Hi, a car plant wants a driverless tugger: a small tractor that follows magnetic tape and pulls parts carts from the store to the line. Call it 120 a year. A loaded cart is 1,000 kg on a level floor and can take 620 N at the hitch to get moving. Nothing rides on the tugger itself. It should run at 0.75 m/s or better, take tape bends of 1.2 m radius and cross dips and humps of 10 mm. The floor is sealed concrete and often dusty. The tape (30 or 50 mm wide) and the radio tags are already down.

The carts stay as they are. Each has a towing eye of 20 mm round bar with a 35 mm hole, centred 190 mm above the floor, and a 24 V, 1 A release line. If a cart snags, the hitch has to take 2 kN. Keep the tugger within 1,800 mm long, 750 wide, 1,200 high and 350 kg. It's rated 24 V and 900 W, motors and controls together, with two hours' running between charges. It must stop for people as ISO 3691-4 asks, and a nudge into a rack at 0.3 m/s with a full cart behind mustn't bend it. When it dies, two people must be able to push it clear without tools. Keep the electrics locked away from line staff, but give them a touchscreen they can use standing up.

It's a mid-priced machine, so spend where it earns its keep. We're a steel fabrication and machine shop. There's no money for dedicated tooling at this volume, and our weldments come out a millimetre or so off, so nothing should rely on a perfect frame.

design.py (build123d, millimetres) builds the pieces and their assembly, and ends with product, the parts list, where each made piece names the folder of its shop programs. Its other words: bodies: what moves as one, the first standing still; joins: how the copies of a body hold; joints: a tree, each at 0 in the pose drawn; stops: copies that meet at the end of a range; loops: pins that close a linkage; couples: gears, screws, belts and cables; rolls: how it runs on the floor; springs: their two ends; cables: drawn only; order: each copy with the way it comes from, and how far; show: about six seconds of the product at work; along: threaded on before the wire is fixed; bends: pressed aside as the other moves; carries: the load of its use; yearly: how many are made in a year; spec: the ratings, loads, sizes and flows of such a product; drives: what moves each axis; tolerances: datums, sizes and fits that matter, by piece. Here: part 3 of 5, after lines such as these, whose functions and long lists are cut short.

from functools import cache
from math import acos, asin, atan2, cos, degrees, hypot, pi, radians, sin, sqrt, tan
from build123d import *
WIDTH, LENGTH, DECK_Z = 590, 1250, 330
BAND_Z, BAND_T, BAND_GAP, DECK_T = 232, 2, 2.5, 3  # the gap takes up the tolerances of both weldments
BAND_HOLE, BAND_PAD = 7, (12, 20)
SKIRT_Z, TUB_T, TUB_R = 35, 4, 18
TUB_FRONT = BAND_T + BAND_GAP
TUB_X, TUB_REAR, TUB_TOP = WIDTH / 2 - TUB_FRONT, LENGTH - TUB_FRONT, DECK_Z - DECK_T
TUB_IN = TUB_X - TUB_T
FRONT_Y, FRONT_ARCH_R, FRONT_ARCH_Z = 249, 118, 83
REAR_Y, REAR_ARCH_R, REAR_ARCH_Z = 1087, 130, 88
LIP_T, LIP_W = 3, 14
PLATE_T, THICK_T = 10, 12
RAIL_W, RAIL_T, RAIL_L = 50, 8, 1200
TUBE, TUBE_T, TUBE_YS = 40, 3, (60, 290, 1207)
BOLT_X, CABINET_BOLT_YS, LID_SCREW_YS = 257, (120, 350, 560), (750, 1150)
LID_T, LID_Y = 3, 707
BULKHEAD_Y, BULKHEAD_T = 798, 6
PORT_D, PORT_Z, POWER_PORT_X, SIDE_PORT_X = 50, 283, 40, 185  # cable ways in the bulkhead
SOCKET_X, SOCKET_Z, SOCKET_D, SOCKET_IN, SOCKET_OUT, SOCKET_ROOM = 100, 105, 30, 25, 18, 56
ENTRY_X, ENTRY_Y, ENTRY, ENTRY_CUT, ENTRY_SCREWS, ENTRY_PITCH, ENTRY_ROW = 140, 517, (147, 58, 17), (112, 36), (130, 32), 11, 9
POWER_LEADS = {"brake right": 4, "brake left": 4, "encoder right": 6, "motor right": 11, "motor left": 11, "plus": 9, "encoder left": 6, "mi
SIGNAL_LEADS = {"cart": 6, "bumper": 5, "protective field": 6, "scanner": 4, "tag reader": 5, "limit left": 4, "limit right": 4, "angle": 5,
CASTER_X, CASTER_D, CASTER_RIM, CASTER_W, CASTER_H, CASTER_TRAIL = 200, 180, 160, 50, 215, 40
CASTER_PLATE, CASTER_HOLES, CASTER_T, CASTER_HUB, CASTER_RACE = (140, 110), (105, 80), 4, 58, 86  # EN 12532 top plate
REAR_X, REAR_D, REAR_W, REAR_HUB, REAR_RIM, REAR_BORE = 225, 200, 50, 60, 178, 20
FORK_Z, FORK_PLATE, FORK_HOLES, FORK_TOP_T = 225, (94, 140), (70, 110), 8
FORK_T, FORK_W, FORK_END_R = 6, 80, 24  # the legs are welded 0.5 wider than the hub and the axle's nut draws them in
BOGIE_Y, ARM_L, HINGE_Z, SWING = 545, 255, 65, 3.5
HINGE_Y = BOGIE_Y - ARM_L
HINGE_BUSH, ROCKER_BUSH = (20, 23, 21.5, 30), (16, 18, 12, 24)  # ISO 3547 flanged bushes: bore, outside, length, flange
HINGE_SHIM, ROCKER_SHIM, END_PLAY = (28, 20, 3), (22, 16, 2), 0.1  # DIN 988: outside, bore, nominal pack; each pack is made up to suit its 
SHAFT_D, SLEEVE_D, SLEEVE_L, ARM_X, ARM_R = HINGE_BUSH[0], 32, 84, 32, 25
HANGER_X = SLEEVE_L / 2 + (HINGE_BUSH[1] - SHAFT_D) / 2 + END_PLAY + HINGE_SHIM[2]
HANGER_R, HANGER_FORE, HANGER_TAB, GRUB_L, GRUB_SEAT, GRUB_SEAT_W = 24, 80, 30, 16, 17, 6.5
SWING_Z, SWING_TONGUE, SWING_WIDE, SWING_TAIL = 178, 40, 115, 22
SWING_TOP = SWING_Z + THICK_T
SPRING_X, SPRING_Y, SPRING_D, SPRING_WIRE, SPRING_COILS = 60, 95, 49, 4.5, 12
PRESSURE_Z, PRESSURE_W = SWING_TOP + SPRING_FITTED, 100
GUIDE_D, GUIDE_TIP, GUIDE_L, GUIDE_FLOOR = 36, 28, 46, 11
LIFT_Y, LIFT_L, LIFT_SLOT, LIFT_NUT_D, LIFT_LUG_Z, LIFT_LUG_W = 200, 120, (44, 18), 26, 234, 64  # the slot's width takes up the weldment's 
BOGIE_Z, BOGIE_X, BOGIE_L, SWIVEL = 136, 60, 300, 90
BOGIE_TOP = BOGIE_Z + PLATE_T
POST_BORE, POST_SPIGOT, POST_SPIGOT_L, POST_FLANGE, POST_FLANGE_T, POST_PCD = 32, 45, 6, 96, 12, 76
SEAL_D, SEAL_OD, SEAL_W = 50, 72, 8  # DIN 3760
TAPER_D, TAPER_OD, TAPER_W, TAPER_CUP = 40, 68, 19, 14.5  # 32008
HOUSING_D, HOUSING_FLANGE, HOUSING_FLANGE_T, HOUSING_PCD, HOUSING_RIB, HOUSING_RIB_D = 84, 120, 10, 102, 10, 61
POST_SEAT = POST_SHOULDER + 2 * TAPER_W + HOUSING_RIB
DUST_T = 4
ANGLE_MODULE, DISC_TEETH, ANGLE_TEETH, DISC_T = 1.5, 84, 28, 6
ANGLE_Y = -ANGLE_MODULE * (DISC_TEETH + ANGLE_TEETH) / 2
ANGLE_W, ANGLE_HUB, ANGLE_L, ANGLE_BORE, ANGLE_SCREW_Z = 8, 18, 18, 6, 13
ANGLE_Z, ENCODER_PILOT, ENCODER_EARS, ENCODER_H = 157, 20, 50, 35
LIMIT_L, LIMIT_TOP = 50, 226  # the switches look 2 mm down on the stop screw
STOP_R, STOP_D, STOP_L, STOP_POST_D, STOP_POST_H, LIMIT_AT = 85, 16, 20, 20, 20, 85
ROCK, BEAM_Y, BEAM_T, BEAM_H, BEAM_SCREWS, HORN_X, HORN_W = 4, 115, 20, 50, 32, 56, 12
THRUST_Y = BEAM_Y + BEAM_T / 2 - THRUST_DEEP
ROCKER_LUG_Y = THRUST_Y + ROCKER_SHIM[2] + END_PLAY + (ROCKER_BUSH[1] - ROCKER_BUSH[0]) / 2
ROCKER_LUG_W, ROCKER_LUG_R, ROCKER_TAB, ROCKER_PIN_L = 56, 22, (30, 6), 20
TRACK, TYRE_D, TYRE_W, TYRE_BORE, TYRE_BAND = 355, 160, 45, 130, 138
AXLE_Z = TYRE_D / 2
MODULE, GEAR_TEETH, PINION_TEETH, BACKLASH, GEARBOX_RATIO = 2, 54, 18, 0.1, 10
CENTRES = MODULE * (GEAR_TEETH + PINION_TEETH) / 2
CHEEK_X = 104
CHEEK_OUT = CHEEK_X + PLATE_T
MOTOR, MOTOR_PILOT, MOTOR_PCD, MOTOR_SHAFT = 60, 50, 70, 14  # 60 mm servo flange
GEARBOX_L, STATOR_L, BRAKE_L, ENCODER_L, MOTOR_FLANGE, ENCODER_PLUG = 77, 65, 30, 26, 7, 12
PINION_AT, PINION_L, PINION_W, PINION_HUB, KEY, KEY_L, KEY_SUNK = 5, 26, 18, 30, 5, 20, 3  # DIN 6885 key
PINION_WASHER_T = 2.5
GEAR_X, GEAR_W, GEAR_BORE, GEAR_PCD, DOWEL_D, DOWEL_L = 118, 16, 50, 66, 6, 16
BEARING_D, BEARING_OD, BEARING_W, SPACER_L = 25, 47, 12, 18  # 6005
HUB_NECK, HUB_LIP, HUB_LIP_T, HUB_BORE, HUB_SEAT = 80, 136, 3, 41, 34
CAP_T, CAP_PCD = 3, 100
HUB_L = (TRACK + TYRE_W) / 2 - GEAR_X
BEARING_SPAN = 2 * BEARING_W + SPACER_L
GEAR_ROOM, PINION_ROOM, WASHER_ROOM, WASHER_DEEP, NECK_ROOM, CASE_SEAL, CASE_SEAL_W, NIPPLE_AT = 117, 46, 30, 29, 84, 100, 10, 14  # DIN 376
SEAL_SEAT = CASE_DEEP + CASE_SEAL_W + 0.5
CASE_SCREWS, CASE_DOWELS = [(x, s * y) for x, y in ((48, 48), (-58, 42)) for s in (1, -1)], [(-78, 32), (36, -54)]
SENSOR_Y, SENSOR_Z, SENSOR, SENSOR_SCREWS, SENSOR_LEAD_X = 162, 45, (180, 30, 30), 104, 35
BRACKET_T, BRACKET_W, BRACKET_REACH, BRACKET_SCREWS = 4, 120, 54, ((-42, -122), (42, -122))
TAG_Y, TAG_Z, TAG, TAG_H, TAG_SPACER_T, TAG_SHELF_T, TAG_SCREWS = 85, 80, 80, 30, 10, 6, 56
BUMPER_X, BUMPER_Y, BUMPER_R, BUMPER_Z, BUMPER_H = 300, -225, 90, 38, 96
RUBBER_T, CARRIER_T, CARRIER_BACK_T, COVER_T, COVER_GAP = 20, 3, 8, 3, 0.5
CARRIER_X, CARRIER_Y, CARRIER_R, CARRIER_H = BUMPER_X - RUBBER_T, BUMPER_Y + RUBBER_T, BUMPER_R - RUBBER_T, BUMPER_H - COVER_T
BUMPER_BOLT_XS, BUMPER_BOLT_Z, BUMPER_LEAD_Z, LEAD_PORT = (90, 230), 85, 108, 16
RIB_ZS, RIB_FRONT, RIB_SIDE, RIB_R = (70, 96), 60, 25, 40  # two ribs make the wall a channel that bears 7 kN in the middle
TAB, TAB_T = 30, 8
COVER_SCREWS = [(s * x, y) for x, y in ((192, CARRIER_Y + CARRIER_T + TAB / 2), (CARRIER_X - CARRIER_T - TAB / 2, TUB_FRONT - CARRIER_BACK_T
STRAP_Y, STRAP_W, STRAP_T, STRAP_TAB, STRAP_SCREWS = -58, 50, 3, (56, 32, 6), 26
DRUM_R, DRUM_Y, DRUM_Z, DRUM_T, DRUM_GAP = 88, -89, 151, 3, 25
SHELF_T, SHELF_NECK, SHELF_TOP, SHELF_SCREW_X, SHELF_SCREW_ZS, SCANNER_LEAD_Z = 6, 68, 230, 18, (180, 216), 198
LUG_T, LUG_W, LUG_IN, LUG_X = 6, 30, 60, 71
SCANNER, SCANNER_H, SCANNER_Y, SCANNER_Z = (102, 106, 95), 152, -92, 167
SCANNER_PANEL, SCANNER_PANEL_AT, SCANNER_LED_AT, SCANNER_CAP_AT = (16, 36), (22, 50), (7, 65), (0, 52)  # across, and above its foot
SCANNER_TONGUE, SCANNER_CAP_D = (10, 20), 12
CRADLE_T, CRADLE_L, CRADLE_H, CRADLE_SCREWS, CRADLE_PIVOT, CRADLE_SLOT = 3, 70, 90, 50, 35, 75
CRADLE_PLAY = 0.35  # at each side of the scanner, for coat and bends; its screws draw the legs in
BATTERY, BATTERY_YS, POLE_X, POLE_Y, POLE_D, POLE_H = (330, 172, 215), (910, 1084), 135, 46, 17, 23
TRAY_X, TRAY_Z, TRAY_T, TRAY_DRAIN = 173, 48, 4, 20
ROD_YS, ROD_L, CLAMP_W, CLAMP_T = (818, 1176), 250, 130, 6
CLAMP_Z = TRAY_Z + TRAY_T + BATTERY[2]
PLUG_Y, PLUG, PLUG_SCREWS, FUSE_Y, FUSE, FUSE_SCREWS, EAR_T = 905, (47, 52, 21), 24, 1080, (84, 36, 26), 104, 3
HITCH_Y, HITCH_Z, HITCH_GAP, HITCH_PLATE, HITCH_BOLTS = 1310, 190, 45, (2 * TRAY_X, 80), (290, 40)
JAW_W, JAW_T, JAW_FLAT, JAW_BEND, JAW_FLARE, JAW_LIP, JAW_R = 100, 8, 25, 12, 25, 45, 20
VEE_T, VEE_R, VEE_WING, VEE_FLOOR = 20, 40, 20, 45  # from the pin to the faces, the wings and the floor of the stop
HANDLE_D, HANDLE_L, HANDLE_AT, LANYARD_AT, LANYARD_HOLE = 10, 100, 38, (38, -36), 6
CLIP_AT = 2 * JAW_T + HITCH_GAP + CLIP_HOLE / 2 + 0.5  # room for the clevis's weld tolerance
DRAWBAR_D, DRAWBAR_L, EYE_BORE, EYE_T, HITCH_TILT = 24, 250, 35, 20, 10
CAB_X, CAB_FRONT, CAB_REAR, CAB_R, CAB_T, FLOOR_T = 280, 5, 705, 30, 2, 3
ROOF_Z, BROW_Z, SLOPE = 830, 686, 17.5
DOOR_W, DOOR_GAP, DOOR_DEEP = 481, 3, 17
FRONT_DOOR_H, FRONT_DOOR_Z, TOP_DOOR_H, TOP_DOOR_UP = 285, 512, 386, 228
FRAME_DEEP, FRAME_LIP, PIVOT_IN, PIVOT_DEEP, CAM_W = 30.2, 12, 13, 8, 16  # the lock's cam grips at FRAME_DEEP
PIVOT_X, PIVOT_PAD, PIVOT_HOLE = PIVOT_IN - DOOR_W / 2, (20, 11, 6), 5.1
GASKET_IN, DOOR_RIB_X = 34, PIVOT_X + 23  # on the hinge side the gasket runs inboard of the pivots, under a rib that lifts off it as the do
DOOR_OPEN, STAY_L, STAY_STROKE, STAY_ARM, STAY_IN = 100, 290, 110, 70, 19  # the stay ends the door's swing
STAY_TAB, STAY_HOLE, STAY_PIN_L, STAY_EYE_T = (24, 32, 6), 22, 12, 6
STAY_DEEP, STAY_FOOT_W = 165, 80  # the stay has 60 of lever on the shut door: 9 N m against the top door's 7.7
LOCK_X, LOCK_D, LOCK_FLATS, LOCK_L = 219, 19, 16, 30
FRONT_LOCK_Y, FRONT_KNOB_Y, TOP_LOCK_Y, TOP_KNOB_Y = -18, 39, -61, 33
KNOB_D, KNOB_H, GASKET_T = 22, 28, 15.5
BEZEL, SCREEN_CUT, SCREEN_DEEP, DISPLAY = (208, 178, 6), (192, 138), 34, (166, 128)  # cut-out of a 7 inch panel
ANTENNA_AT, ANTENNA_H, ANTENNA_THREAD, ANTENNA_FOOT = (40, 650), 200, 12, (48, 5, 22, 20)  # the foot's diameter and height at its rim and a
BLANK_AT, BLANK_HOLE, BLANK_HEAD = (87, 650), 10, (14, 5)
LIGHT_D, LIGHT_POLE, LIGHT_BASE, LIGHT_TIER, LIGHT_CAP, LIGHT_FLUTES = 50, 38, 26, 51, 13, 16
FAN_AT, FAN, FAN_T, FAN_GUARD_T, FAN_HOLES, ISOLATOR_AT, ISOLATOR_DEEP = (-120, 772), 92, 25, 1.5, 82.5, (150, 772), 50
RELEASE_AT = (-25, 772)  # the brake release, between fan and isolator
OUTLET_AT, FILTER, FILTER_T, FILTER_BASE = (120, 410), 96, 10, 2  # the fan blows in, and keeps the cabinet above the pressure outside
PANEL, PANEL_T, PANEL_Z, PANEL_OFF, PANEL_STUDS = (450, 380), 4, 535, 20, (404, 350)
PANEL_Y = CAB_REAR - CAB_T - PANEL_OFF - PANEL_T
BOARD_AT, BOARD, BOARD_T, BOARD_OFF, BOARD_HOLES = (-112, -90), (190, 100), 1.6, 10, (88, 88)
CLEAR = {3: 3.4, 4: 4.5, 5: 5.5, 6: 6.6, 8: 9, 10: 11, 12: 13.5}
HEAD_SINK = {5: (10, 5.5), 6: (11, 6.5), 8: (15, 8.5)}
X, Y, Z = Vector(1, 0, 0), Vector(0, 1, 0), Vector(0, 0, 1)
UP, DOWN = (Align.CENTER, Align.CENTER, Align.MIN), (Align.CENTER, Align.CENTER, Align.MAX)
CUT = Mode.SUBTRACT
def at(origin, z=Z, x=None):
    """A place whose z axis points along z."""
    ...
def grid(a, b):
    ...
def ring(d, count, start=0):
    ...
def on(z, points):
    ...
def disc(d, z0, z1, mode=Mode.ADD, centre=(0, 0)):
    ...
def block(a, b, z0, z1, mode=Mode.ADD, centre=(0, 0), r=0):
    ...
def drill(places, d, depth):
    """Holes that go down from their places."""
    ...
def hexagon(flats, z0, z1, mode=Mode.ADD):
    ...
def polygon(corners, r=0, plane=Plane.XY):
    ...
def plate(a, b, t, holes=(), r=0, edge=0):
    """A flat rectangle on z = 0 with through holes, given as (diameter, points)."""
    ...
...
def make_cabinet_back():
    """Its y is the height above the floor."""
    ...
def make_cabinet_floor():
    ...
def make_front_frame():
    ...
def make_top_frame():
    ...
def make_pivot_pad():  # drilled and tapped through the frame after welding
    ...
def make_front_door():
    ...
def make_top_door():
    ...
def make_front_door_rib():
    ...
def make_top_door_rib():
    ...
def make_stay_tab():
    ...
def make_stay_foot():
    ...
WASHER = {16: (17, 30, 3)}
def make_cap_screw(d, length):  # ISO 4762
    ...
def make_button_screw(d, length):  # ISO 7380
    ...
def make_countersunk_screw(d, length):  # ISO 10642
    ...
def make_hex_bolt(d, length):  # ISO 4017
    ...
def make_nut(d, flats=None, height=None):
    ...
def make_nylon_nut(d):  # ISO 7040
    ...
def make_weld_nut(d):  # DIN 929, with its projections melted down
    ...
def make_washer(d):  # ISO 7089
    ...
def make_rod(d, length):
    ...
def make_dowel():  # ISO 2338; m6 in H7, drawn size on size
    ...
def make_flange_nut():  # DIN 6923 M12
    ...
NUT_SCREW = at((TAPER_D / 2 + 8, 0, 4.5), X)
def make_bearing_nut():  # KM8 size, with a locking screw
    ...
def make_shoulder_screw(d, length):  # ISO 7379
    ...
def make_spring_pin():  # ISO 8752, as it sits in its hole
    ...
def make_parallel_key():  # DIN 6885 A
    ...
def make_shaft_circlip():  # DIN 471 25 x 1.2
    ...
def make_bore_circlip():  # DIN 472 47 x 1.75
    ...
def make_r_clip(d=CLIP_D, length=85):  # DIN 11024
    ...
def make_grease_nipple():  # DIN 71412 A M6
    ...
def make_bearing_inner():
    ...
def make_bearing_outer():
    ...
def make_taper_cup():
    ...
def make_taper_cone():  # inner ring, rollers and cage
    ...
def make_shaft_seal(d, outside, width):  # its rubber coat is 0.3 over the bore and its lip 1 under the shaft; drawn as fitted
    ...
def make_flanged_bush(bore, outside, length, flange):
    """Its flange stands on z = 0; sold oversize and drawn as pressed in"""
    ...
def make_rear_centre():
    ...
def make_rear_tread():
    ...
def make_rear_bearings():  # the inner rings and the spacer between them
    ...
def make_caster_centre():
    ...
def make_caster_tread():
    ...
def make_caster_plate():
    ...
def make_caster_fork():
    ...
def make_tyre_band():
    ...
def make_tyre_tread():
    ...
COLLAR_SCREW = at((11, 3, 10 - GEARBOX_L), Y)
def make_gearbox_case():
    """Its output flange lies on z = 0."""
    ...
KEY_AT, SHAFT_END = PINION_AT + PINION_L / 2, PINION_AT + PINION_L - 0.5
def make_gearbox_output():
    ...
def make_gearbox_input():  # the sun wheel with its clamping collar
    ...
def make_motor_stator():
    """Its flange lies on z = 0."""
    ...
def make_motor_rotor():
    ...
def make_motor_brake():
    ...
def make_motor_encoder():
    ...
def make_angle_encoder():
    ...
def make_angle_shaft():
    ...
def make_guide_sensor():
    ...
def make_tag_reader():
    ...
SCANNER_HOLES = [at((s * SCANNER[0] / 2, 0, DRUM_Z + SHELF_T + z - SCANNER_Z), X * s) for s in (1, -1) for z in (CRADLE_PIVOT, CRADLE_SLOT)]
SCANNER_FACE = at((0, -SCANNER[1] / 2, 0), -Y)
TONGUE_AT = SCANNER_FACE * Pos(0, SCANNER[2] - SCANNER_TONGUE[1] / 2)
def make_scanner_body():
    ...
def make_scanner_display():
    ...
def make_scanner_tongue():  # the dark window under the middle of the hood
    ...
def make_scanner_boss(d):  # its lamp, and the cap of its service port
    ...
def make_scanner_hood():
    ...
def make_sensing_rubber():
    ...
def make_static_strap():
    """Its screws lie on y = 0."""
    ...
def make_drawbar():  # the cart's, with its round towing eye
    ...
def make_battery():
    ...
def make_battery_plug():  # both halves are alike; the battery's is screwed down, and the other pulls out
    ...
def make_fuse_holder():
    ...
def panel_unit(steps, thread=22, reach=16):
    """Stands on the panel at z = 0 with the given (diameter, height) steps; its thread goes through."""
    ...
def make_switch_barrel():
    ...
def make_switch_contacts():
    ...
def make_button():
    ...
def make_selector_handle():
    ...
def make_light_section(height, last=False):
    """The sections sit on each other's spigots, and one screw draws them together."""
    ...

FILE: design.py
def make_light_lens():
    with BuildPart() as lens:
        add(make_light_section(LIGHT_TIER))
        with Locations((0, 0, 3)):
            with PolarLocations(LIGHT_D / 2 + 3, LIGHT_FLUTES):  # flutes that spread the light
                Cylinder(4, LIGHT_TIER - 6, align=UP, mode=CUT)
    return lens.part


def make_antenna():
    wide, rim, narrow, top = ANTENNA_FOOT
    with BuildPart() as antenna:
        add(panel_unit([(13, 48), (8, ANTENNA_H - 48)], ANTENNA_THREAD, 12))
        revolve(polygon([(0, 0), (wide / 2, 0), (wide / 2, rim), (narrow / 2, top), (0, top)], plane=Plane.XZ), Axis.Z)
    return antenna.part


def make_blanking_plug():
    with BuildPart() as plug:
        disc(BLANK_HEAD[0], 0, BLANK_HEAD[1])
        fillet(plug.edges().sort_by(Axis.Z)[-1], 3)
        disc(BLANK_HOLE, -CAB_T, 0)
        with Locations((0, 0, -CAB_T)):  # barb
            Cone(BLANK_HOLE / 2 - 0.5, BLANK_HOLE / 2 + 0.8, 2, align=DOWN)
    return plug.part


def make_socket():
    return panel_unit([(40, 3), (28, SOCKET_OUT - 3)], SOCKET_D, SOCKET_IN)


def make_isolator():
    """Its body lies behind the panel, whose outer face is z = 0."""
    with BuildPart() as body:
        block(60, 60, -CAB_T - ISOLATOR_DEEP, -CAB_T, r=5)
        disc(22, -CAB_T, 10)
        disc(10.1, -20, 10, CUT)
        disc(16.2, -20, -15.8, CUT)
    return body.part


def make_isolator_spindle():
    with BuildPart() as spindle:
        disc(16, -19.9, -15.9)  # collar
        disc(10, -15.9, 10.1)
        block(7, 7, 10.1, 22)
        disc(3, 16, 22, CUT)
    return spindle.part


def make_isolator_knob():
    with BuildPart() as knob:
        disc(20, 10.1, 16)
        block(12, 48, 16, 32, r=5)
        block(7, 7, 10.1, 22, CUT)
        disc(CLEAR[3], 22, 24, CUT)
        disc(6.5, 24, 32, CUT)
    return knob.part


def make_fan_frame():
    with BuildPart() as frame:
        add(plate(FAN, FAN, FAN_T, [(4.3, grid(FAN_HOLES, FAN_HOLES)), (FAN - 4, [(0, 0)])], r=4))
        disc(37, 0, 3)
        for a, b in ((FAN - 2, 4), (4, FAN - 2)):
            block(a, b, 0, 3)
    return frame.part


def make_fan_guard():
    with BuildPart() as guard:
        with BuildSketch():
            for d in range(16, FAN, 14):
                Circle((FAN + 10 - d) / 2)
                Circle((FAN + 7 - d) / 2, mode=CUT)
            for turn in (45, -45):
                SlotCenterToCenter(FAN_HOLES * sqrt(2), 8, rotation=turn)
        extrude(amount=FAN_GUARD_T)
        drill(on(FAN_GUARD_T, grid(FAN_HOLES, FAN_HOLES)), CLEAR[4], FAN_GUARD_T)
    return guard.part


def make_filter():  # the washable mat behind its louvres is not drawn
    with BuildPart() as housing:
        add(plate(FILTER, FILTER, FILTER_T, [(CLEAR[4], grid(FAN_HOLES, FAN_HOLES))], r=6))
        drill(on(FILTER_T, grid(FAN_HOLES, FAN_HOLES)), 9, FILTER_T - FILTER_BASE)
        disc(FAN - 4, 0, FILTER_T - FILTER_BASE, CUT)
        with BuildSketch():
            grille((0, 0))
        extrude(amount=FILTER_T, mode=CUT)
    return housing.part


def make_fan_rotor():
    with BuildPart() as rotor:
        disc(37, 3, FAN_T - 0.5)
        with Locations(*[Rot(0, 0, 360 * k / 7) * Pos(29, 0, 14) * Rot(40, 0, 0) for k in range(7)]):
            Box(26, 22, 1.2)
    return rotor.part


def make_screen():
    with BuildPart() as screen:
        block(*BEZEL[:2], 0, BEZEL[2], r=4)
        chamfer(screen.edges().group_by(Axis.Z)[-1], 1.5)
        block(SCREEN_CUT[0] - 2, SCREEN_CUT[1] - 2, -SCREEN_DEEP, 0)
        block(*DISPLAY, BEZEL[2] - 3, BEZEL[2], CUT)
    return screen.part


def make_display():
    return plate(DISPLAY[0] - 2.4, DISPLAY[1] - 2.4, 1)


def make_display_bed():
    return plate(*DISPLAY, 1)


def make_screen_clamp():
    return plate(20, 10, 14, r=1)

def make_lock_barrel():
    with BuildPart() as barrel:
        disc(LOCK_D, -LOCK_L, 0)
        block(LOCK_D, LOCK_FLATS, -LOCK_L, 0, Mode.INTERSECT)
        disc(23, 0, 2.5)
        chamfer(barrel.edges().sort_by(Axis.Z)[-1], 1)
        disc(13.1, -LOCK_L, 2.5, CUT)
    return barrel.part


def make_lock_plug():
    with BuildPart() as plug:
        disc(13, -FRAME_DEEP, 2.5)
        block(2.3, 7.8, -14, 2.5, CUT)  # keyway
    return plug.part


def make_lock_cam():
    with BuildPart() as cam:
        for z, wide in ((-FRAME_DEEP - 4, CAM_W), (-FRAME_DEEP, 5)):  # its ramps draw the door onto the gasket
            with BuildSketch(Plane((15, 0, z))):
                SlotOverall(30 + wide, wide)
        loft()
        hexagon(8, -FRAME_DEEP - 7.5, -FRAME_DEEP - 4)
    return cam.part


def make_knob():
    with BuildPart() as knob:
        revolve(polygon([(0, 0), (7, 0), (7, 2), (5, 6), (5, 13), (KNOB_D / 2, 18), (KNOB_D / 2, KNOB_H - 3), (8, KNOB_H), (0, KNOB_H)], plane=Plane.XZ), Axis.Z)
        disc(5, 0, 10, CUT)
    return knob.part


def make_gasket(height):
    a, b = DOOR_W + 2 * DOOR_GAP, height + 2 * DOOR_GAP
    with BuildPart() as gasket:
        block(a - 4 - GASKET_IN, b - 4, 0, GASKET_T, centre=(GASKET_IN / 2, 0))
        block(a - 2 * FRAME_LIP - GASKET_IN, b - 2 * FRAME_LIP, 0, GASKET_T, CUT, (GASKET_IN / 2, 0), r=3)
    return gasket.part


def make_port_bush(hole, length):
    with BuildPart() as edge:
        disc(hole + 4, 0, 2)
        disc(hole, -length, 0)
        with Locations((0, 0, -length)):  # barb
            Cone(hole / 2 - 0.5, hole / 2 + 0.8, 2, align=DOWN)
        disc(hole - 4, -length - 2, 2, CUT)
    return edge.part


def lanes(leads):
    """Where the cables pass an entry frame: each in a lane of its own, in two rows."""
    return {name: (ENTRY_PITCH * (k - (len(leads) - 1) / 2), ENTRY_ROW * (-1) ** k) for k, name in enumerate(leads)}


def make_entry_frame(leads):  # it opens, so that cables go in with their plugs on, and a slit grommet grips each
    return plate(*ENTRY, [(CLEAR[5], grid(*ENTRY_SCREWS)), *[(leads[name], [xy]) for name, xy in lanes(leads).items()]], r=6)


def make_band_pad():  # as it is squeezed between chassis and band
    with BuildPart() as pad:
        with Locations(at((0, 0, -TUB_R), X)):
            Cylinder(TUB_R + BAND_GAP, BAND_PAD[1])
            Cylinder(TUB_R, BAND_PAD[1], mode=CUT)
        block(BAND_PAD[1], BAND_PAD[0], -BAND_GAP, BAND_GAP + 1, Mode.INTERSECT)
        disc(CLEAR[5], -BAND_GAP, BAND_GAP + 1, CUT)
    return pad.part


def stay_eye(way):
    """An eye on the x axis at the origin, with its neck along z."""
    with Locations(at((0, 0, 0), X)):
        Cylinder(6, STAY_EYE_T)
    block(STAY_EYE_T, 9.6, *sorted((0, 16 * way)))
    drill([at((STAY_EYE_T / 2, 0, 0), X)], 6.1, STAY_EYE_T)


def make_stay_tube():
    with BuildPart() as tube:
        stay_eye(1)
        disc(15, 16, STAY_STROKE + 46)
        disc(12.1, 22, STAY_STROKE + 34, CUT)
        disc(6.1, 22, STAY_STROKE + 46, CUT)
    return tube.part


def make_stay_rod():
    piston = STAY_STROKE + 34 - STAY_L
    with BuildPart() as rod:
        stay_eye(-1)
        disc(6, piston, -16)
        disc(12, piston - 10, piston)
    return rod.part


# Places

SIDES = (1, -1)  # left, right
SWIVEL_AT = Pos(0, BOGIE_Y)
HALVES = [SWIVEL_AT, SWIVEL_AT * Rot(0, 0, 180)]
CASTERS = [Pos(s * CASTER_X, FRONT_Y, CASTER_H) for s in SIDES]
CASTER_AXLES = [at((s * CASTER_X, FRONT_Y + CASTER_TRAIL, CASTER_D / 2), X) for s in SIDES]
FORKS = [Pos(s * REAR_X, REAR_Y) * Rot(0, 0, 90 - 90 * s) for s in SIDES]
FORK_OUT = REAR_HUB / 2 + FORK_T
HINGE_BUSHES = [at((s * SLEEVE_L / 2, HINGE_Y, HINGE_Z), X * s) for s in SIDES]
ROCKER_AXES = [half * at((0, 0, AXLE_Z), -Y) for half in HALVES]  # z runs from the swivel axis to the front, and to the rear
DOORS = [(FRONT_DOOR_AT, FRONT_DOOR_H, FRONT_LOCK_Y, FRONT_KNOB_Y), (TOP_DOOR_AT, TOP_DOOR_H, TOP_LOCK_Y, TOP_KNOB_Y)]
LOCKS = [place * Pos(LOCK_X, y) for place, _, y, _ in DOORS]
KNOBS = [place * Pos(LOCK_X, y) for place, _, _, y in DOORS]
PIVOTS = [place * at((PIVOT_X, s * (height / 2 + DOOR_GAP), -PIVOT_DEEP), Y * -s) for place, height, _, _ in DOORS for s in (-1, 1)]
RESET_AT, START_AT, MODE_AT, KEY_SWITCH_AT, STOP_AT, SOUNDER_AT, LIGHT_AT = [Pos(x, y, ROOF_Z) for x, y in ROOF_HOLES]
AERIAL_AT = Pos(*ANTENNA_AT, ROOF_Z)
PANEL_AT = at((0, PANEL_Y, PANEL_Z), -Y)  # on the backplate's front face
BRACKET_AT = at((0, -SENSOR_Y, 0), Y, -X)
SOCKETS = [at((s * SOCKET_X, TUB_REAR, SOCKET_Z), Y) for s in SIDES]
ISOLATOR_PLACE, FAN_PLACE = at((ISOLATOR_AT[0], CAB_REAR, ISOLATOR_AT[1]), Y), at((FAN_AT[0], CAB_REAR - CAB_T, FAN_AT[1]), -Y)
RELEASE_PLACE = at((RELEASE_AT[0], CAB_REAR, RELEASE_AT[1]), Y)
STRAP_Z = BUMPER_Z + STRAP_TAB[1] / 2
STRAP_AT = at((CARRIER_X - CARRIER_T - STRAP_TAB[0] / 2, STRAP_Y, STRAP_Z), -Y)
VENTS = [at((x, CAB_REAR, z), Y) for x, z in (FAN_AT, OUTLET_AT)]
HITCH_AT, JAW_TOP = Pos(0, HITCH_Y, HITCH_Z), HITCH_Z + HITCH_GAP / 2 + JAW_T
JAWS = [HITCH_AT * Rot(0, turn, 0) * Pos(0, 0, HITCH_GAP / 2) for turn in (180, 0)]
PANEL_BEHIND = Pos(0, 0, -CAB_T) * Rot(180, 0, 0)  # a nut behind the cabinet's sheet

# Each door's stay runs from a pin behind the frame to a pin on the leaf, and is drawn right out when the door is open.
STAY_HEAD = Vector(PIVOT_X + STAY_ARM, 0, -CAB_T - STAY_HOLE)
STAY_OPEN = (Pos(PIVOT_X, 0, -PIVOT_DEEP) * Rot(0, -DOOR_OPEN, 0) * Pos(STAY_ARM, 0, STAY_HEAD.Z + PIVOT_DEEP)).position
STAY_FOOT = Vector(STAY_OPEN.X + sqrt(STAY_L ** 2 - (STAY_OPEN.Z + FRAME_DEEP + STAY_DEEP) ** 2), 0, -FRAME_DEEP - STAY_DEEP)
STAY_SHUT = (STAY_HEAD - STAY_FOOT).length
STAY_PLANES = [place * Pos(0, height / 2 - STAY_IN) for place, height, _, _ in DOORS]
STAYS = [plane * at(STAY_FOOT, (STAY_HEAD - STAY_FOOT).normalized(), Y) for plane in STAY_PLANES]
STAY_PINS = [plane * at(pin - Y * s * (STAY_PIN_L - STAY_EYE_T / 2 - 0.2), Y * s, X * s) for plane in STAY_PLANES for pin, s in ((STAY_FOOT, -1), (STAY_HEAD, 1))]

# The flange nut meets its lug at full droop, the spring guides meet at full bump, and the drawbar meets a wing of the hitch's stop.
LIFT_NUT_Z = HINGE_Z + (LIFT_LUG_Z + PLATE_T - HINGE_Z + (ARM_L + LIFT_Y + LIFT_NUT_D / 2 - 2) * sin(radians(SWING))) / cos(radians(SWING))
GUIDE_RIM = (ARM_L + SPRING_Y + GUIDE_TIP / 2 - 2, SWING_TOP + GUIDE_L - HINGE_Z)
BUMP = degrees(asin((PRESSURE_Z - GUIDE_L - HINGE_Z) / hypot(*GUIDE_RIM)) - atan2(GUIDE_RIM[1], GUIDE_RIM[0]))
HITCH_SWING = 90 + degrees(atan2(VEE_WING, JAW_W / 2) - asin(DRAWBAR_D / 2 / hypot(VEE_WING, JAW_W / 2)))


def axle(x):
    """On the drive wheel's axis of one half."""
    return at((x, 0, AXLE_Z), X)


def motor(x):
    return at((x, -CENTRES, AXLE_Z), X)


def shaft(x):
    """On the pinion's axis, turned so that its teeth mesh."""
    return motor(x) * Rot(0, 0, 180 / PINION_TEETH)


def screws(place, points, z=0, way=Z):
    """Places for screws whose heads bear at z and face the given way."""
    return [place * at((x, y, z), way) for x, y in points]


ORIGIN, MOTOR_X, BEARING_X = Pos(), CHEEK_X - GEARBOX_L, GEAR_X + HUB_SEAT
BEARING_XS = (BEARING_X, BEARING_X + BEARING_W + SPACER_L)
ANGLE_AT = SWIVEL_AT * Pos(0, ANGLE_Y, ANGLE_Z) * Rot(0, 0, 180 + 180 / ANGLE_TEETH)
TAPERS = [SWIVEL_AT * at((0, 0, SWING_Z + TAPER_W), -Z), SWIVEL_AT * Pos(0, 0, SWING_Z + TAPER_W + HOUSING_RIB)]
GUIDES = screws(SWIVEL_AT, SPRING_ATS, SWING_TOP) + screws(SWIVEL_AT, SPRING_ATS, PRESSURE_Z, -Z)
SWIVEL_NIPPLE = SWIVEL_AT * at((0, HOUSING_D / 2, SWING_Z + TAPER_W + HOUSING_RIB / 2), Y)
BOARD_PLACE = PANEL_AT * Pos(*BOARD_AT, BOARD_OFF)

if __name__ == "__main__":
    front_lip, rear_lip, wheel_pad, cross_tube, top_rail, band_half = make_front_lip(), make_rear_lip(), make_wheel_pad(), make_cross_tube(), make_top_rail(), make_band_half()
    fork_top, fork_leg, rear_axle, hitch_jaw, cover_tab, drum_lug = make_fork_top(), make_fork_leg(), make_rear_axle(), make_hitch_jaw(), make_cover_tab(), make_drum_lug()
    swing_arm, spring_guide, spring, cheek, stub_axle, wheel_hub = make_swing_arm(), make_spring_guide(), make_spring(), make_cheek(), make_stub_axle(), make_wheel_hub()
    wheel_gear, pinion, gear_case, sensor_bracket = make_wheel_gear(), make_pinion(), make_gear_case(), make_sensor_bracket()
    hinge_hanger, rocker_lug, rocker_beam = make_hinge_hanger(), make_rocker_lug(), make_rocker_beam()
    barrel, contacts, ring_nut, button, tier = make_switch_barrel(), make_switch_contacts(), make_nut(22, 26, 5), make_button(), make_light_lens()
    assembly = Compound(children=[
        ORIGIN * make_chassis_left(),  # Chassis left-1
        ORIGIN * make_chassis_right(),  # Chassis right-1
        *[at((x, FRONT_Y, 0), X) * front_lip for x in (TUB_IN - LIP_W, -TUB_IN)],  # Front arch lip
        *[at((x, REAR_Y, 0), X) * rear_lip for x in (TUB_IN - LIP_W, -TUB_IN)],  # Rear arch lip
        Pos(0, FRONT_Y, CASTER_H) * make_caster_bed(),  # Caster bed-1
        *[at((x - THICK_T / 2, HINGE_Y, HINGE_Z), X) * hinge_hanger for x in GRUB_XS],  # Hinge hanger
        at((0, BULKHEAD_Y + BULKHEAD_T, 0), -Y) * make_bulkhead(),  # Bulkhead-1
        SWIVEL_AT * Pos(0, LIFT_Y, LIFT_LUG_Z) * make_lift_lug(),  # Lift lug-1
        SWIVEL_AT * Pos(0, SPRING_Y, PRESSURE_Z) * make_pressure_plate(),  # Pressure plate-1
        Pos(0, TRAY_Y, TRAY_Z) * make_battery_tray(),  # Battery tray-1
        *[fork * Pos((TUB_IN + TRAY_X) / 2 - REAR_X, 0, FORK_Z) * wheel_pad for fork in FORKS],  # Wheel pad
        at((0, TUB_REAR - TUB_T, HITCH_Z), -Y) * make_hitch_backing(),  # Hitch backing-1
        *[at((0, y, TUB_TOP - RAIL_T - TUBE / 2), X) * cross_tube for y in TUBE_YS],  # Cross tube
        *[Pos(s * RAIL_X, LENGTH / 2, TUB_TOP - RAIL_T / 2) * Rot(0, 90 - 90 * s, 0) * Pos(0, 0, -RAIL_T / 2) * top_rail for s in SIDES],  # Top rail
        Pos(0, TAG_Y, TAG_Z + TAG_H + TAG_SPACER_T) * make_tag_shelf(),  # Tag shelf-1
        Pos(0, TAG_Y, TAG_Z + TAG_H) * make_tag_spacer(),  # Tag spacer-1
        Pos(0, TAG_Y, TAG_Z) * make_tag_reader(),  # Tag reader-1
        *[p * make_cap_screw(4, 45) for p in screws(Pos(0, TAG_Y), ring(TAG_SCREWS, 2), TAG_Z, -Z)],  # Tag screw
        *[at((x, BULKHEAD_Y + BULKHEAD_T, PORT_Z), Y) * make_port_bush(PORT_D, BULKHEAD_T) for x in PORT_XS],  # Bulkhead grommet
        *[p * band_half for p in (ORIGIN, Pos(0, LENGTH) * Rot(0, 0, 180))],  # Band half
        Pos(0, 0, TUB_TOP) * make_deck(),  # Deck-1
        *[p * make_band_pad() for s in SIDES for p in corner_screws(s, TUB_R)],  # Band pad
        *[p * make_button_screw(5, 10) for s in SIDES for p in corner_screws(s, TUB_R + TUB_FRONT)],  # Band screw
        *[p * make_weld_nut(5) for p in screws(ORIGIN, ENTRY_HOLES, TUB_TOP, -Z)],  # Deck nut
        Pos(*ENTRY_ATS[0], DECK_Z) * make_entry_frame(POWER_LEADS),  # Power entry-1
        Pos(*ENTRY_ATS[1], DECK_Z) * make_entry_frame(SIGNAL_LEADS),  # Signal entry-1
        *[p * make_cap_screw(5, 25) for p in screws(ORIGIN, ENTRY_HOLES, DECK_Z + ENTRY[2])],  # Entry screw
        Pos(0, 0, DECK_Z) * make_battery_lid(),  # Battery lid-1
        *[p * make_countersunk_screw(4, 12) for p in screws(ORIGIN, deck_bolts(LID_SCREW_YS), DECK_Z + LID_T)],  # Lid screw

        *[p * make_caster_plate() for p in CASTERS],  # Caster plate
        *[p * make_caster_fork() for p in CASTERS],  # Caster fork
        *[p * make_caster_centre() for p in CASTER_AXLES],  # Caster centre
        *[p * make_caster_tread() for p in CASTER_AXLES],  # Caster tread
        *[p * make_hex_bolt(10, 16) for c in CASTERS for p in screws(c, grid(*CASTER_HOLES), -CASTER_T, -Z)],  # Caster bolt
        *[fork * Pos(0, 0, FORK_Z - FORK_TOP_T) * fork_top for fork in FORKS],  # Fork top
        *[fork * at((x, 0, REAR_D / 2), X) * fork_leg for fork in FORKS for x in (REAR_HUB / 2, -FORK_OUT)],  # Fork leg
        *[fork * at((0, 0, REAR_D / 2), X) * make_rear_centre() for fork in FORKS],  # Rear centre
        *[fork * at((0, 0, REAR_D / 2), X) * make_rear_tread() for fork in FORKS],  # Rear tread
        *[fork * at((-REAR_HUB / 2, 0, REAR_D / 2), X) * make_rear_bearings() for fork in FORKS],  # Rear bearings
        *[fork * at((-FORK_OUT, 0, REAR_D / 2), X) * rear_axle for fork in FORKS],  # Rear axle
        *[fork * at((FORK_OUT, 0, REAR_D / 2), X) * make_washer(16) for fork in FORKS],  # Axle washer
        *[fork * at((FORK_OUT + WASHER[16][2], 0, REAR_D / 2), X) * make_nylon_nut(16) for fork in FORKS],  # Axle nut
        *[p * make_cap_screw(10, 20) for fork in FORKS for p in screws(fork, grid(*FORK_HOLES), FORK_Z - FORK_TOP_T, -Z)],  # Fork screw

        at((0, TUB_REAR, HITCH_Z), Y) * make_hitch_plate(),  # Hitch plate-1
        *[p * hitch_jaw for p in JAWS],  # Hitch jaw
        HITCH_AT * Pos(0, 0, -VEE_T / 2) * make_hitch_stop(),  # Hitch stop-1
        *[p * make_hex_bolt(12, 30) for p in screws(at((0, TUB_REAR, HITCH_Z), Y), grid(*HITCH_BOLTS), THICK_T)],  # Hitch bolt
        at((0, HITCH_Y, JAW_TOP), -Z) * make_hitch_pin(),  # Hitch pin-1
        at((-HANDLE_L / 2, HITCH_Y, JAW_TOP + HANDLE_AT), X) * make_spring_pin(),  # Pin handle-1
        at((0, HITCH_Y, JAW_TOP - CLIP_AT), -Z) * make_r_clip(),  # R-clip-1
        HITCH_AT * make_drawbar(),  # Cart drawbar-1
        SOCKETS[0] * make_socket(),  # Charge socket-1
        SOCKETS[1] * make_socket(),  # Cart socket-1
        *[p * at((0, 0, -TUB_T), -Z) * make_nut(SOCKET_D, 36, 5) for p in SOCKETS],  # Socket nut

        ORIGIN * make_bumper_wall(),  # Bumper wall-1
        *[Pos(0, 0, z) * make_bumper_rib() for z in RIB_ZS],  # Bumper rib
        at((0, TUB_FRONT, BUMPER_Z + CARRIER_H / 2), -Y) * make_bumper_back(),  # Bumper back-1
        *[Pos(x, y, BUMPER_Z + CARRIER_H - TAB_T) * cover_tab for x, y in COVER_SCREWS],  # Cover tab
        STRAP_AT * Pos(0, 0, -STRAP_TAB[2]) * make_strap_tab(),  # Strap tab-1
        STRAP_AT * make_static_strap(),  # Static strap-1
        *[p * make_button_screw(5, 8) for p in screws(STRAP_AT, ring(STRAP_SCREWS, 2), STRAP_T)],  # Strap screw
        ORIGIN * make_sensing_rubber(),  # Sensing bumper-1
        *[p * make_cap_screw(5, 10) for p in rubber_screws(CARRIER_T)],  # Edge screw
        *[at((s * x, TUB_FRONT + TUB_T, BUMPER_BOLT_Z), Y) * make_cap_screw(8, 12) for s in SIDES for x in BUMPER_BOLT_XS],  # Bumper screw
        Pos(0, 0, BUMPER_Z + CARRIER_H) * make_bumper_cover(),  # Bumper cover-1
        *[p * make_button_screw(8, 12) for p in screws(ORIGIN, COVER_SCREWS, BUMPER_Z + BUMPER_H)],  # Cover screw
        Pos(0, DRUM_Y, DRUM_Z) * make_scanner_shelf(),  # Scanner shelf-1
        Pos(0, SCANNER_Y, DRUM_Z + SHELF_T) * make_scanner_cradle(),  # Scanner cradle-1
        Pos(0, SCANNER_Y, SCANNER_Z) * make_scanner_body(),  # Scanner body-1
        Pos(0, SCANNER_Y, SCANNER_Z + SCANNER[2]) * make_scanner_hood(),  # Scanner hood-1
        Pos(0, SCANNER_Y, SCANNER_Z) * SCANNER_FACE * Pos(*SCANNER_PANEL_AT, -3) * make_scanner_display(),  # Scanner display-1
        Pos(0, SCANNER_Y, SCANNER_Z) * SCANNER_FACE * Pos(*SCANNER_LED_AT, -3) * make_scanner_boss(6),  # Scanner lamp-1
        Pos(0, SCANNER_Y, SCANNER_Z) * SCANNER_FACE * Pos(*SCANNER_CAP_AT, -3) * make_scanner_boss(SCANNER_CAP_D),  # Scanner cap-1
        Pos(0, SCANNER_Y, SCANNER_Z) * TONGUE_AT * Pos(0, 0, -3) * make_scanner_tongue(),  # Scanner tongue-1
        *[Pos(0, SCANNER_Y, SCANNER_Z) * p * Pos(0, 0, CRADLE_PLAY + CRADLE_T) * make_button_screw(5, 8) for p in SCANNER_HOLES],  # Scanner screw
        *[p * make_button_screw(5, 8) for p in screws(Pos(0, SCANNER_Y), ring(CRADLE_SCREWS, 2), DRUM_Z + SHELF_T + CRADLE_T)],  # Cradle screw
        Pos(0, DRUM_Y, DRUM_Z) * make_scanner_drum(),  # Scanner drum-1
        Pos(0, DRUM_Y, DRUM_Z + DRUM_H) * make_drum_lid(),  # Drum lid-1
        *[Pos(0, DRUM_Y, DRUM_Z + SHELF_T) * Rot(0, 0, turn) * drum_lug for turn in (0, 180)],  # Drum lug
        *[p * make_button_screw(5, 12) for p in screws(Pos(0, DRUM_Y), ring(2 * LUG_X, 2), DRUM_Z, -Z)],  # Drum screw
        *[at((s * SHELF_SCREW_X, TUB_FRONT + TUB_T, z), Y) * make_cap_screw(6, 10) for s in SIDES for z in SHELF_SCREW_ZS],  # Shelf screw
        at((0, TUB_FRONT + TUB_T, BUMPER_LEAD_Z), Y) * make_port_bush(LEAD_PORT, TUB_T + CARRIER_BACK_T),  # Bumper grommet-1
        at((0, TUB_FRONT + TUB_T, SCANNER_LEAD_Z), Y) * make_port_bush(LEAD_PORT, TUB_T + SHELF_T),  # Scanner grommet-1

        SWIVEL_AT * Pos(0, 0, SWING_Z) * make_swing_plate(),  # Swing plate-1
        *[at((s * ARM_X - THICK_T / 2, HINGE_Y, HINGE_Z), X) * swing_arm for s in SIDES],  # Swing arm
        at((0, HINGE_Y, HINGE_Z), X) * make_hinge_sleeve(),  # Hinge sleeve-1
        *[p * make_flanged_bush(*HINGE_BUSH) for p in HINGE_BUSHES],  # Hinge bush
        *[at((s * HANGER_X, HINGE_Y, HINGE_Z), X * -s) * bush(*HINGE_SHIM) for s in SIDES],  # Hinge shim
        at((0, HINGE_Y, HINGE_Z), X) * make_cross_shaft(),  # Cross shaft-1
        *[at((x, HINGE_Y, HINGE_Z - GRUB_SEAT / 2 - GRUB_L), -Z) * make_rod(6, GRUB_L) for x in GRUB_XS],  # Grub screw
        *[p * spring_guide for p in GUIDES],  # Spring guide
        *[p * Pos(0, 0, GUIDE_FLOOR) * make_cap_screw(8, 20) for p in GUIDES],  # Guide screw
        *[p * spring for p in GUIDES[:2]],  # Spring
        SWIVEL_AT * Pos(0, LIFT_Y, SWING_Z + LIFT_L) * make_rod(12, LIFT_L),  # Lift rod-1
        SWIVEL_AT * Pos(0, LIFT_Y, LIFT_NUT_Z) * make_flange_nut(),  # Lift nut-1
        *[SWIVEL_AT * Pos(0, LIFT_Y, z) * make_nut(12, height=6) for z in (SWING_TOP, LIFT_NUT_Z + 12)],  # Jam nut
        SWIVEL_AT * Pos(0, 0, SWING_Z) * Rot(0, 0, 180) * make_swivel_housing(),  # Swivel housing-1
        *[p * make_cap_screw(8, 20) for p in screws(SWIVEL_AT, ring(HOUSING_PCD, 6), SWING_TOP)],  # Housing screw
        *[p * make_taper_cup() for p in TAPERS],  # Swivel bearing cup

        *[p * make_taper_cone() for p in TAPERS],  # Swivel bearing cone
        SWIVEL_AT * Pos(0, 0, SWING_Z - HOUSING_FLANGE_T) * make_shaft_seal(SEAL_D, SEAL_OD, SEAL_W),  # Swivel seal-1
        *[p * make_grease_nipple() for p in (SWIVEL_NIPPLE, *[half * axle(CHEEK_OUT) * CASE_NIPPLE for half in HALVES])],  # Grease nipple
        SWIVEL_AT * Pos(0, ANGLE_Y, SWING_TOP) * make_angle_encoder(),  # Angle encoder-1
        SWIVEL_AT * Pos(0, ANGLE_Y, SWING_TOP) * make_angle_shaft(),  # Angle encoder shaft-1
        *[p * make_cap_screw(4, 12) for p in screws(SWIVEL_AT, ENCODER_HOLES, SWING_TOP + 3)],  # Encoder screw
        ANGLE_AT * make_angle_pinion(),  # Angle pinion-1
        ANGLE_AT * at((0, ANGLE_HUB / 2, ANGLE_SCREW_Z), Y) * make_rod(4, 6),  # Set screw-1
        *[p * make_rod(12, LIMIT_L) for p in screws(SWIVEL_AT, LIMIT_ATS, LIMIT_TOP)],  # Limit switch
        *[p * make_nut(12, 15, 2.5) for p in screws(SWIVEL_AT, LIMIT_ATS, SWING_TOP)],  # Limit switch nut
        *[p * make_stop_post() for p in screws(SWIVEL_AT, STOP_POST_ATS, SWING_Z, -Z)],  # Stop post
        *[p * make_cap_screw(8, 25) for p in screws(SWIVEL_AT, STOP_POST_ATS, SWING_TOP)],  # Stop post screw

        SWIVEL_AT * Pos(0, 0, BOGIE_Z) * make_bogie_plate(),  # Bogie plate-1
        *[p * Pos(0, 0, ROCKER_LUG_Y) * rocker_lug for p in ROCKER_AXES],  # Rocker lug
        *[p * at((0, 0, ROCKER_LUG_Y), -Z) * make_flanged_bush(*ROCKER_BUSH) for p in ROCKER_AXES],  # Rocker bush
        *[p * Pos(0, 0, THRUST_Y) * bush(*ROCKER_SHIM) for p in ROCKER_AXES],  # Rocker shim
        *[p * Pos(0, 0, THRUST_Y) * make_shoulder_screw(ROCKER_BUSH[0], ROCKER_PIN_L) for p in ROCKER_AXES],  # Rocker pin
        *[p * Pos(0, 0, BEAM_Y - BEAM_T / 2) * rocker_beam for p in ROCKER_AXES],  # Rocker beam
        *[half * axle(CHEEK_X) * cheek for half in HALVES],  # Cheek
        *[p * make_dowel() for half in HALVES for p in screws(half * axle(CHEEK_X), BEAM_DOWELS, -DOWEL_L / 2)],  # Beam dowel
        *[p * make_cap_screw(8, 25) for half in HALVES for p in screws(half * axle(CHEEK_OUT), BEAM_HOLES)],  # Beam screw
        SWIVEL_AT * Pos(0, 0, BOGIE_TOP) * make_post(),  # Post-1
        *[p * make_cap_screw(8, 20) for p in screws(SWIVEL_AT, ring(POST_PCD, 6), BOGIE_Z, -Z)],  # Post screw
        SWIVEL_AT * Pos(0, 0, BOGIE_TOP + POST_FLANGE_T) * make_angle_disc(),  # Angle disc-1
        *[p * make_countersunk_screw(4, 12) for p in screws(SWIVEL_AT, ring(POST_PCD, 3, 30), BOGIE_TOP + POST_FLANGE_T + DISC_T)],  # Disc screw
        SWIVEL_AT * Pos(0, 0, BOGIE_TOP + POST_SEAT) * make_dust_ring(),  # Dust ring-1
        SWIVEL_AT * Pos(0, 0, BOGIE_TOP + POST_SEAT + DUST_T) * make_bearing_nut(),  # Bearing nut-1
        SWIVEL_AT * Pos(0, 0, BOGIE_TOP + POST_SEAT + DUST_T) * NUT_SCREW * make_rod(5, 8),  # Locking screw-1
        SWIVEL_AT * Pos(*round_stop(0), BOGIE_TOP) * make_stop_sleeve(),  # Stop sleeve-1
        SWIVEL_AT * Pos(*round_stop(0), BOGIE_TOP + STOP_L) * make_cap_screw(8, 30),  # Stop screw-1
        *[half * axle(CHEEK_X) * stub_axle for half in HALVES],  # Stub axle
        *[p * make_cap_screw(5, 12) for half in HALVES for p in screws(half * axle(CHEEK_OUT), CHEEK_HOLES, -HEAD_SINK[5][1])],  # Cheek screw
        *[half * motor(CHEEK_X) * make_gearbox_case() for half in HALVES],  # Gearbox case
        *[half * shaft(CHEEK_X) * make_gearbox_output() for half in HALVES],  # Gearbox output
        *[half * motor(CHEEK_X) * make_gearbox_input() for half in HALVES],  # Gearbox input
        *[half * motor(CHEEK_X) * COLLAR_SCREW * make_cap_screw(4, 12) for half in HALVES],  # Collar screw
        *[half * motor(MOTOR_X) * make_motor_stator() for half in HALVES],  # Motor stator
        *[half * motor(MOTOR_X) * make_motor_rotor() for half in HALVES],  # Motor rotor
        *[half * motor(MOTOR_X) * make_motor_brake() for half in HALVES],  # Motor brake
        *[half * motor(MOTOR_X) * make_motor_encoder() for half in HALVES],  # Motor encoder
        *[p * make_cap_screw(5, 16) for half in HALVES for p in screws(half * motor(MOTOR_X), MOTOR_HOLES, -MOTOR_FLANGE, -Z)],  # Motor screw
        *[half * shaft(CHEEK_X) * at((MOTOR_SHAFT / 2 - KEY_SUNK, 0, KEY_AT), X, Z) * make_parallel_key() for half in HALVES],  # Key
        *[half * shaft(CHEEK_X + PINION_AT) * pinion for half in HALVES],  # Pinion
        *[half * shaft(CHEEK_X + PINION_AT + PINION_L) * make_pinion_washer() for half in HALVES],  # Pinion washer
        *[half * shaft(CHEEK_X + PINION_AT + PINION_L + PINION_WASHER_T) * make_button_screw(5, 12) for half in HALVES],  # Pinion screw
        *[half * axle(GEAR_X) * wheel_hub for half in HALVES],  # Wheel hub
        *[half * axle(GEAR_X) * wheel_gear for half in HALVES],  # Wheel gear
        *[p * make_cap_screw(6, 20) for half in HALVES for p in screws(half * axle(GEAR_X), ring(GEAR_PCD, 6), HEAD_SINK[6][1], -Z)],  # Gear screw
        *[half * axle(GEAR_X) * Pos(*DOWEL_AT[0], GEAR_W - DOWEL_L / 2) * make_dowel() for half in HALVES],  # Dowel
        *[half * axle((TRACK - TYRE_W) / 2) * make_tyre_band() for half in HALVES],  # Tyre band
        *[half * axle(TRACK / 2) * make_tyre_tread() for half in HALVES],  # Tyre tread
        *[half * axle(x) * make_bearing_inner() for half in HALVES for x in BEARING_XS],  # Wheel bearing inner
        *[half * axle(x) * make_bearing_outer() for half in HALVES for x in BEARING_XS],  # Wheel bearing outer
        *[half * axle(BEARING_X + BEARING_W) * make_bearing_spacer() for half in HALVES],  # Bearing spacer
        *[half * axle(BEARING_X + BEARING_SPAN + 0.05) * make_bore_circlip() for half in HALVES],  # Bore circlip
        *[half * axle(BEARING_X + BEARING_SPAN + 0.05) * make_shaft_circlip() for half in HALVES],  # Shaft circlip
        *[half * axle(GEAR_X + HUB_L) * make_hub_cap() for half in HALVES],  # Hub cap
        *[p * make_button_screw(5, 12) for half in HALVES for p in screws(half * axle(GEAR_X + HUB_L), CAP_SCREWS, CAP_T)],  # Hub cap screw
        *[half * axle(CHEEK_OUT) * gear_case for half in HALVES],  # Gear case
        *[half * axle(CHEEK_OUT) * at((0, 0, SEAL_SEAT), -Z) * make_shaft_seal(HUB_NECK, CASE_SEAL, CASE_SEAL_W) for half in HALVES],  # Case seal
        *[p * make_dowel() for half in HALVES for p in screws(half * axle(CHEEK_OUT), CASE_DOWELS, -DOWEL_L / 2)],  # Case dowel
        *[p * make_cap_screw(5, 20) for half in HALVES for p in screws(half * axle(CHEEK_X), CASE_SCREWS, 0, -Z)],  # Case screw
        *[half * BRACKET_AT * sensor_bracket for half in HALVES],  # Sensor bracket
        *[half * BRACKET_AT * Pos(0, SENSOR_Z) * make_guide_sensor() for half in HALVES],  # Guide sensor
        *[p * make_cap_screw(5, 10) for half in HALVES for p in screws(half * BRACKET_AT * Pos(0, SENSOR_Z), ring(SENSOR_SCREWS, 2), BRACKET_T)],  # Sensor screw
        *[p * make_button_screw(5, 12) for half in HALVES for p in screws(half, BRACKET_SCREWS, BOGIE_TOP + BRACKET_T)],  # Bracket screw

        *[Pos(0, y, TRAY_Z + TRAY_T) * Rot(0, 0, turn) * make_battery() for y, turn in zip(BATTERY_YS, (0, 180))],  # Battery
        *[Pos(0, y, TRAY_Z - 12 + ROD_L) * make_rod(8, ROD_L) for y in ROD_YS],  # Tie rod
        Pos(0, CLAMP_Y, CLAMP_Z) * make_battery_clamp(),  # Battery clamp-1
        *[at((0, y, z), way) * make_nylon_nut(8) for z, way in ((TRAY_Z, -Z), (CLAMP_Z + CLAMP_T, Z)) for y in ROD_YS],  # Tie nut
        *[Pos(POWER_PORT_X, PLUG_Y + s * PLUG[1] / 2, CLAMP_Z + CLAMP_T) * make_battery_plug() for s in (1, -1)],  # Battery plug
        *[p * make_cap_screw(4, 25) for p in screws(ORIGIN, PLUG_HOLES, CLAMP_Z + CLAMP_T + PLUG[2])],  # Plug screw
        Pos(0, FUSE_Y, CLAMP_Z + CLAMP_T) * Rot(0, 0, 90) * make_fuse_holder(),  # Main fuse-1
        *[p * make_button_screw(5, 8) for p in screws(ORIGIN, FUSE_HOLES, CLAMP_Z + CLAMP_T + EAR_T)],  # Fuse screw

        ORIGIN * make_cabinet_wall(),  # Cabinet wall-1
        ORIGIN * make_cabinet_top(),  # Cabinet top-1
        at((0, CAB_REAR, 0), -Y) * make_cabinet_back(),  # Cabinet back-1
        Pos(0, 0, DECK_Z) * make_cabinet_floor(),  # Cabinet floor-1
        *[p * make_weld_nut(8) for p in screws(ORIGIN, deck_bolts(CABINET_BOLT_YS), DECK_Z + FLOOR_T)],  # Floor nut
        *[p * make_cap_screw(8, 25) for p in screws(ORIGIN, deck_bolts(CABINET_BOLT_YS), TUB_TOP - RAIL_T, -Z)],  # Cabinet screw
        FRONT_DOOR_AT * Pos(0, 0, -FRAME_DEEP) * make_front_frame(),  # Front door frame-1
        TOP_DOOR_AT * Pos(0, 0, -FRAME_DEEP) * make_top_frame(),  # Top door frame-1
        FRONT_DOOR_AT * Pos(0, 0, CAB_T - FRAME_DEEP) * make_gasket(FRONT_DOOR_H),  # Front gasket-1
        TOP_DOOR_AT * Pos(0, 0, CAB_T - FRAME_DEEP) * make_gasket(TOP_DOOR_H),  # Top gasket-1
        FRONT_DOOR_AT * make_front_door(),  # Front door-1
        TOP_DOOR_AT * make_top_door(),  # Top door-1
        FRONT_DOOR_AT * at((DOOR_RIB_X, 0, 0), X) * make_front_door_rib(),  # Front door rib-1
        TOP_DOOR_AT * at((DOOR_RIB_X, 0, 0), X) * make_top_door_rib(),  # Top door rib-1
        *[p * make_shoulder_screw(6, 10) for p in PIVOTS],  # Door pivot
        *[p * bush(12, 6.2, DOOR_GAP - 0.2) for p in PIVOTS],  # Door spacer
        *[p * PANEL_BEHIND * make_pivot_pad() for p in PIVOTS],  # Pivot pad
        *[p * Pos(0, 0, -STAY_TAB[2]) * Rot(0, 0, 180) * make_stay_foot() for p in STAY_PINS[::2]],  # Stay foot
        *[p * Pos(0, 0, -STAY_TAB[2]) * make_stay_tab() for p in STAY_PINS[1::2]],  # Stay tab
        *[p * make_shoulder_screw(6, STAY_PIN_L) for p in STAY_PINS],  # Stay pin
        *[p * bush(12, 6.2, STAY_PIN_L - STAY_EYE_T - 0.4) for p in STAY_PINS],  # Stay spacer
        *[p * make_stay_tube() for p in STAYS],  # Stay tube
        *[p * Pos(0, 0, STAY_SHUT) * make_stay_rod() for p in STAYS],  # Stay rod
        *[p * make_lock_barrel() for p in LOCKS],  # Lock barrel
        *[p * make_lock_plug() for p in LOCKS],  # Lock plug
        *[p * PANEL_BEHIND * make_nut(LOCK_D, 22, 3) for p in LOCKS],  # Lock nut
        *[p * make_lock_cam() for p in LOCKS],  # Lock cam
        *[p * make_knob() for p in KNOBS],  # Door knob
        *[p * PANEL_BEHIND * make_button_screw(5, 8) for p in KNOBS],  # Knob screw
        TOP_DOOR_AT * make_screen(),  # Touchscreen-1
        TOP_DOOR_AT * Pos(0, 0, BEZEL[2] - 2) * make_display(),  # Touchscreen glass-1
        TOP_DOOR_AT * Pos(0, 0, BEZEL[2] - 3) * make_display_bed(),  # Touchscreen bed-1
        *[p * make_screen_clamp() for p in screws(TOP_DOOR_AT, grid(120, SCREEN_CUT[1] + 8), -CAB_T, -Z)],  # Touchscreen clamp
        *[p * barrel for p in (RESET_AT, START_AT)],  # Button barrel
        *[p * PANEL_BEHIND * ring_nut for p in (RESET_AT, START_AT)],  # Button nut
        *[p * contacts for p in (RESET_AT, START_AT)],  # Button contacts
        RESET_AT * button,  # Reset button-1
        START_AT * button,  # Start button-1
        MODE_AT * barrel,  # Selector barrel-1
        MODE_AT * PANEL_BEHIND * ring_nut,  # Selector nut-1
        MODE_AT * contacts,  # Selector contacts-1
        MODE_AT * Rot(0, 0, 45) * make_selector_handle(),  # Selector handle-1
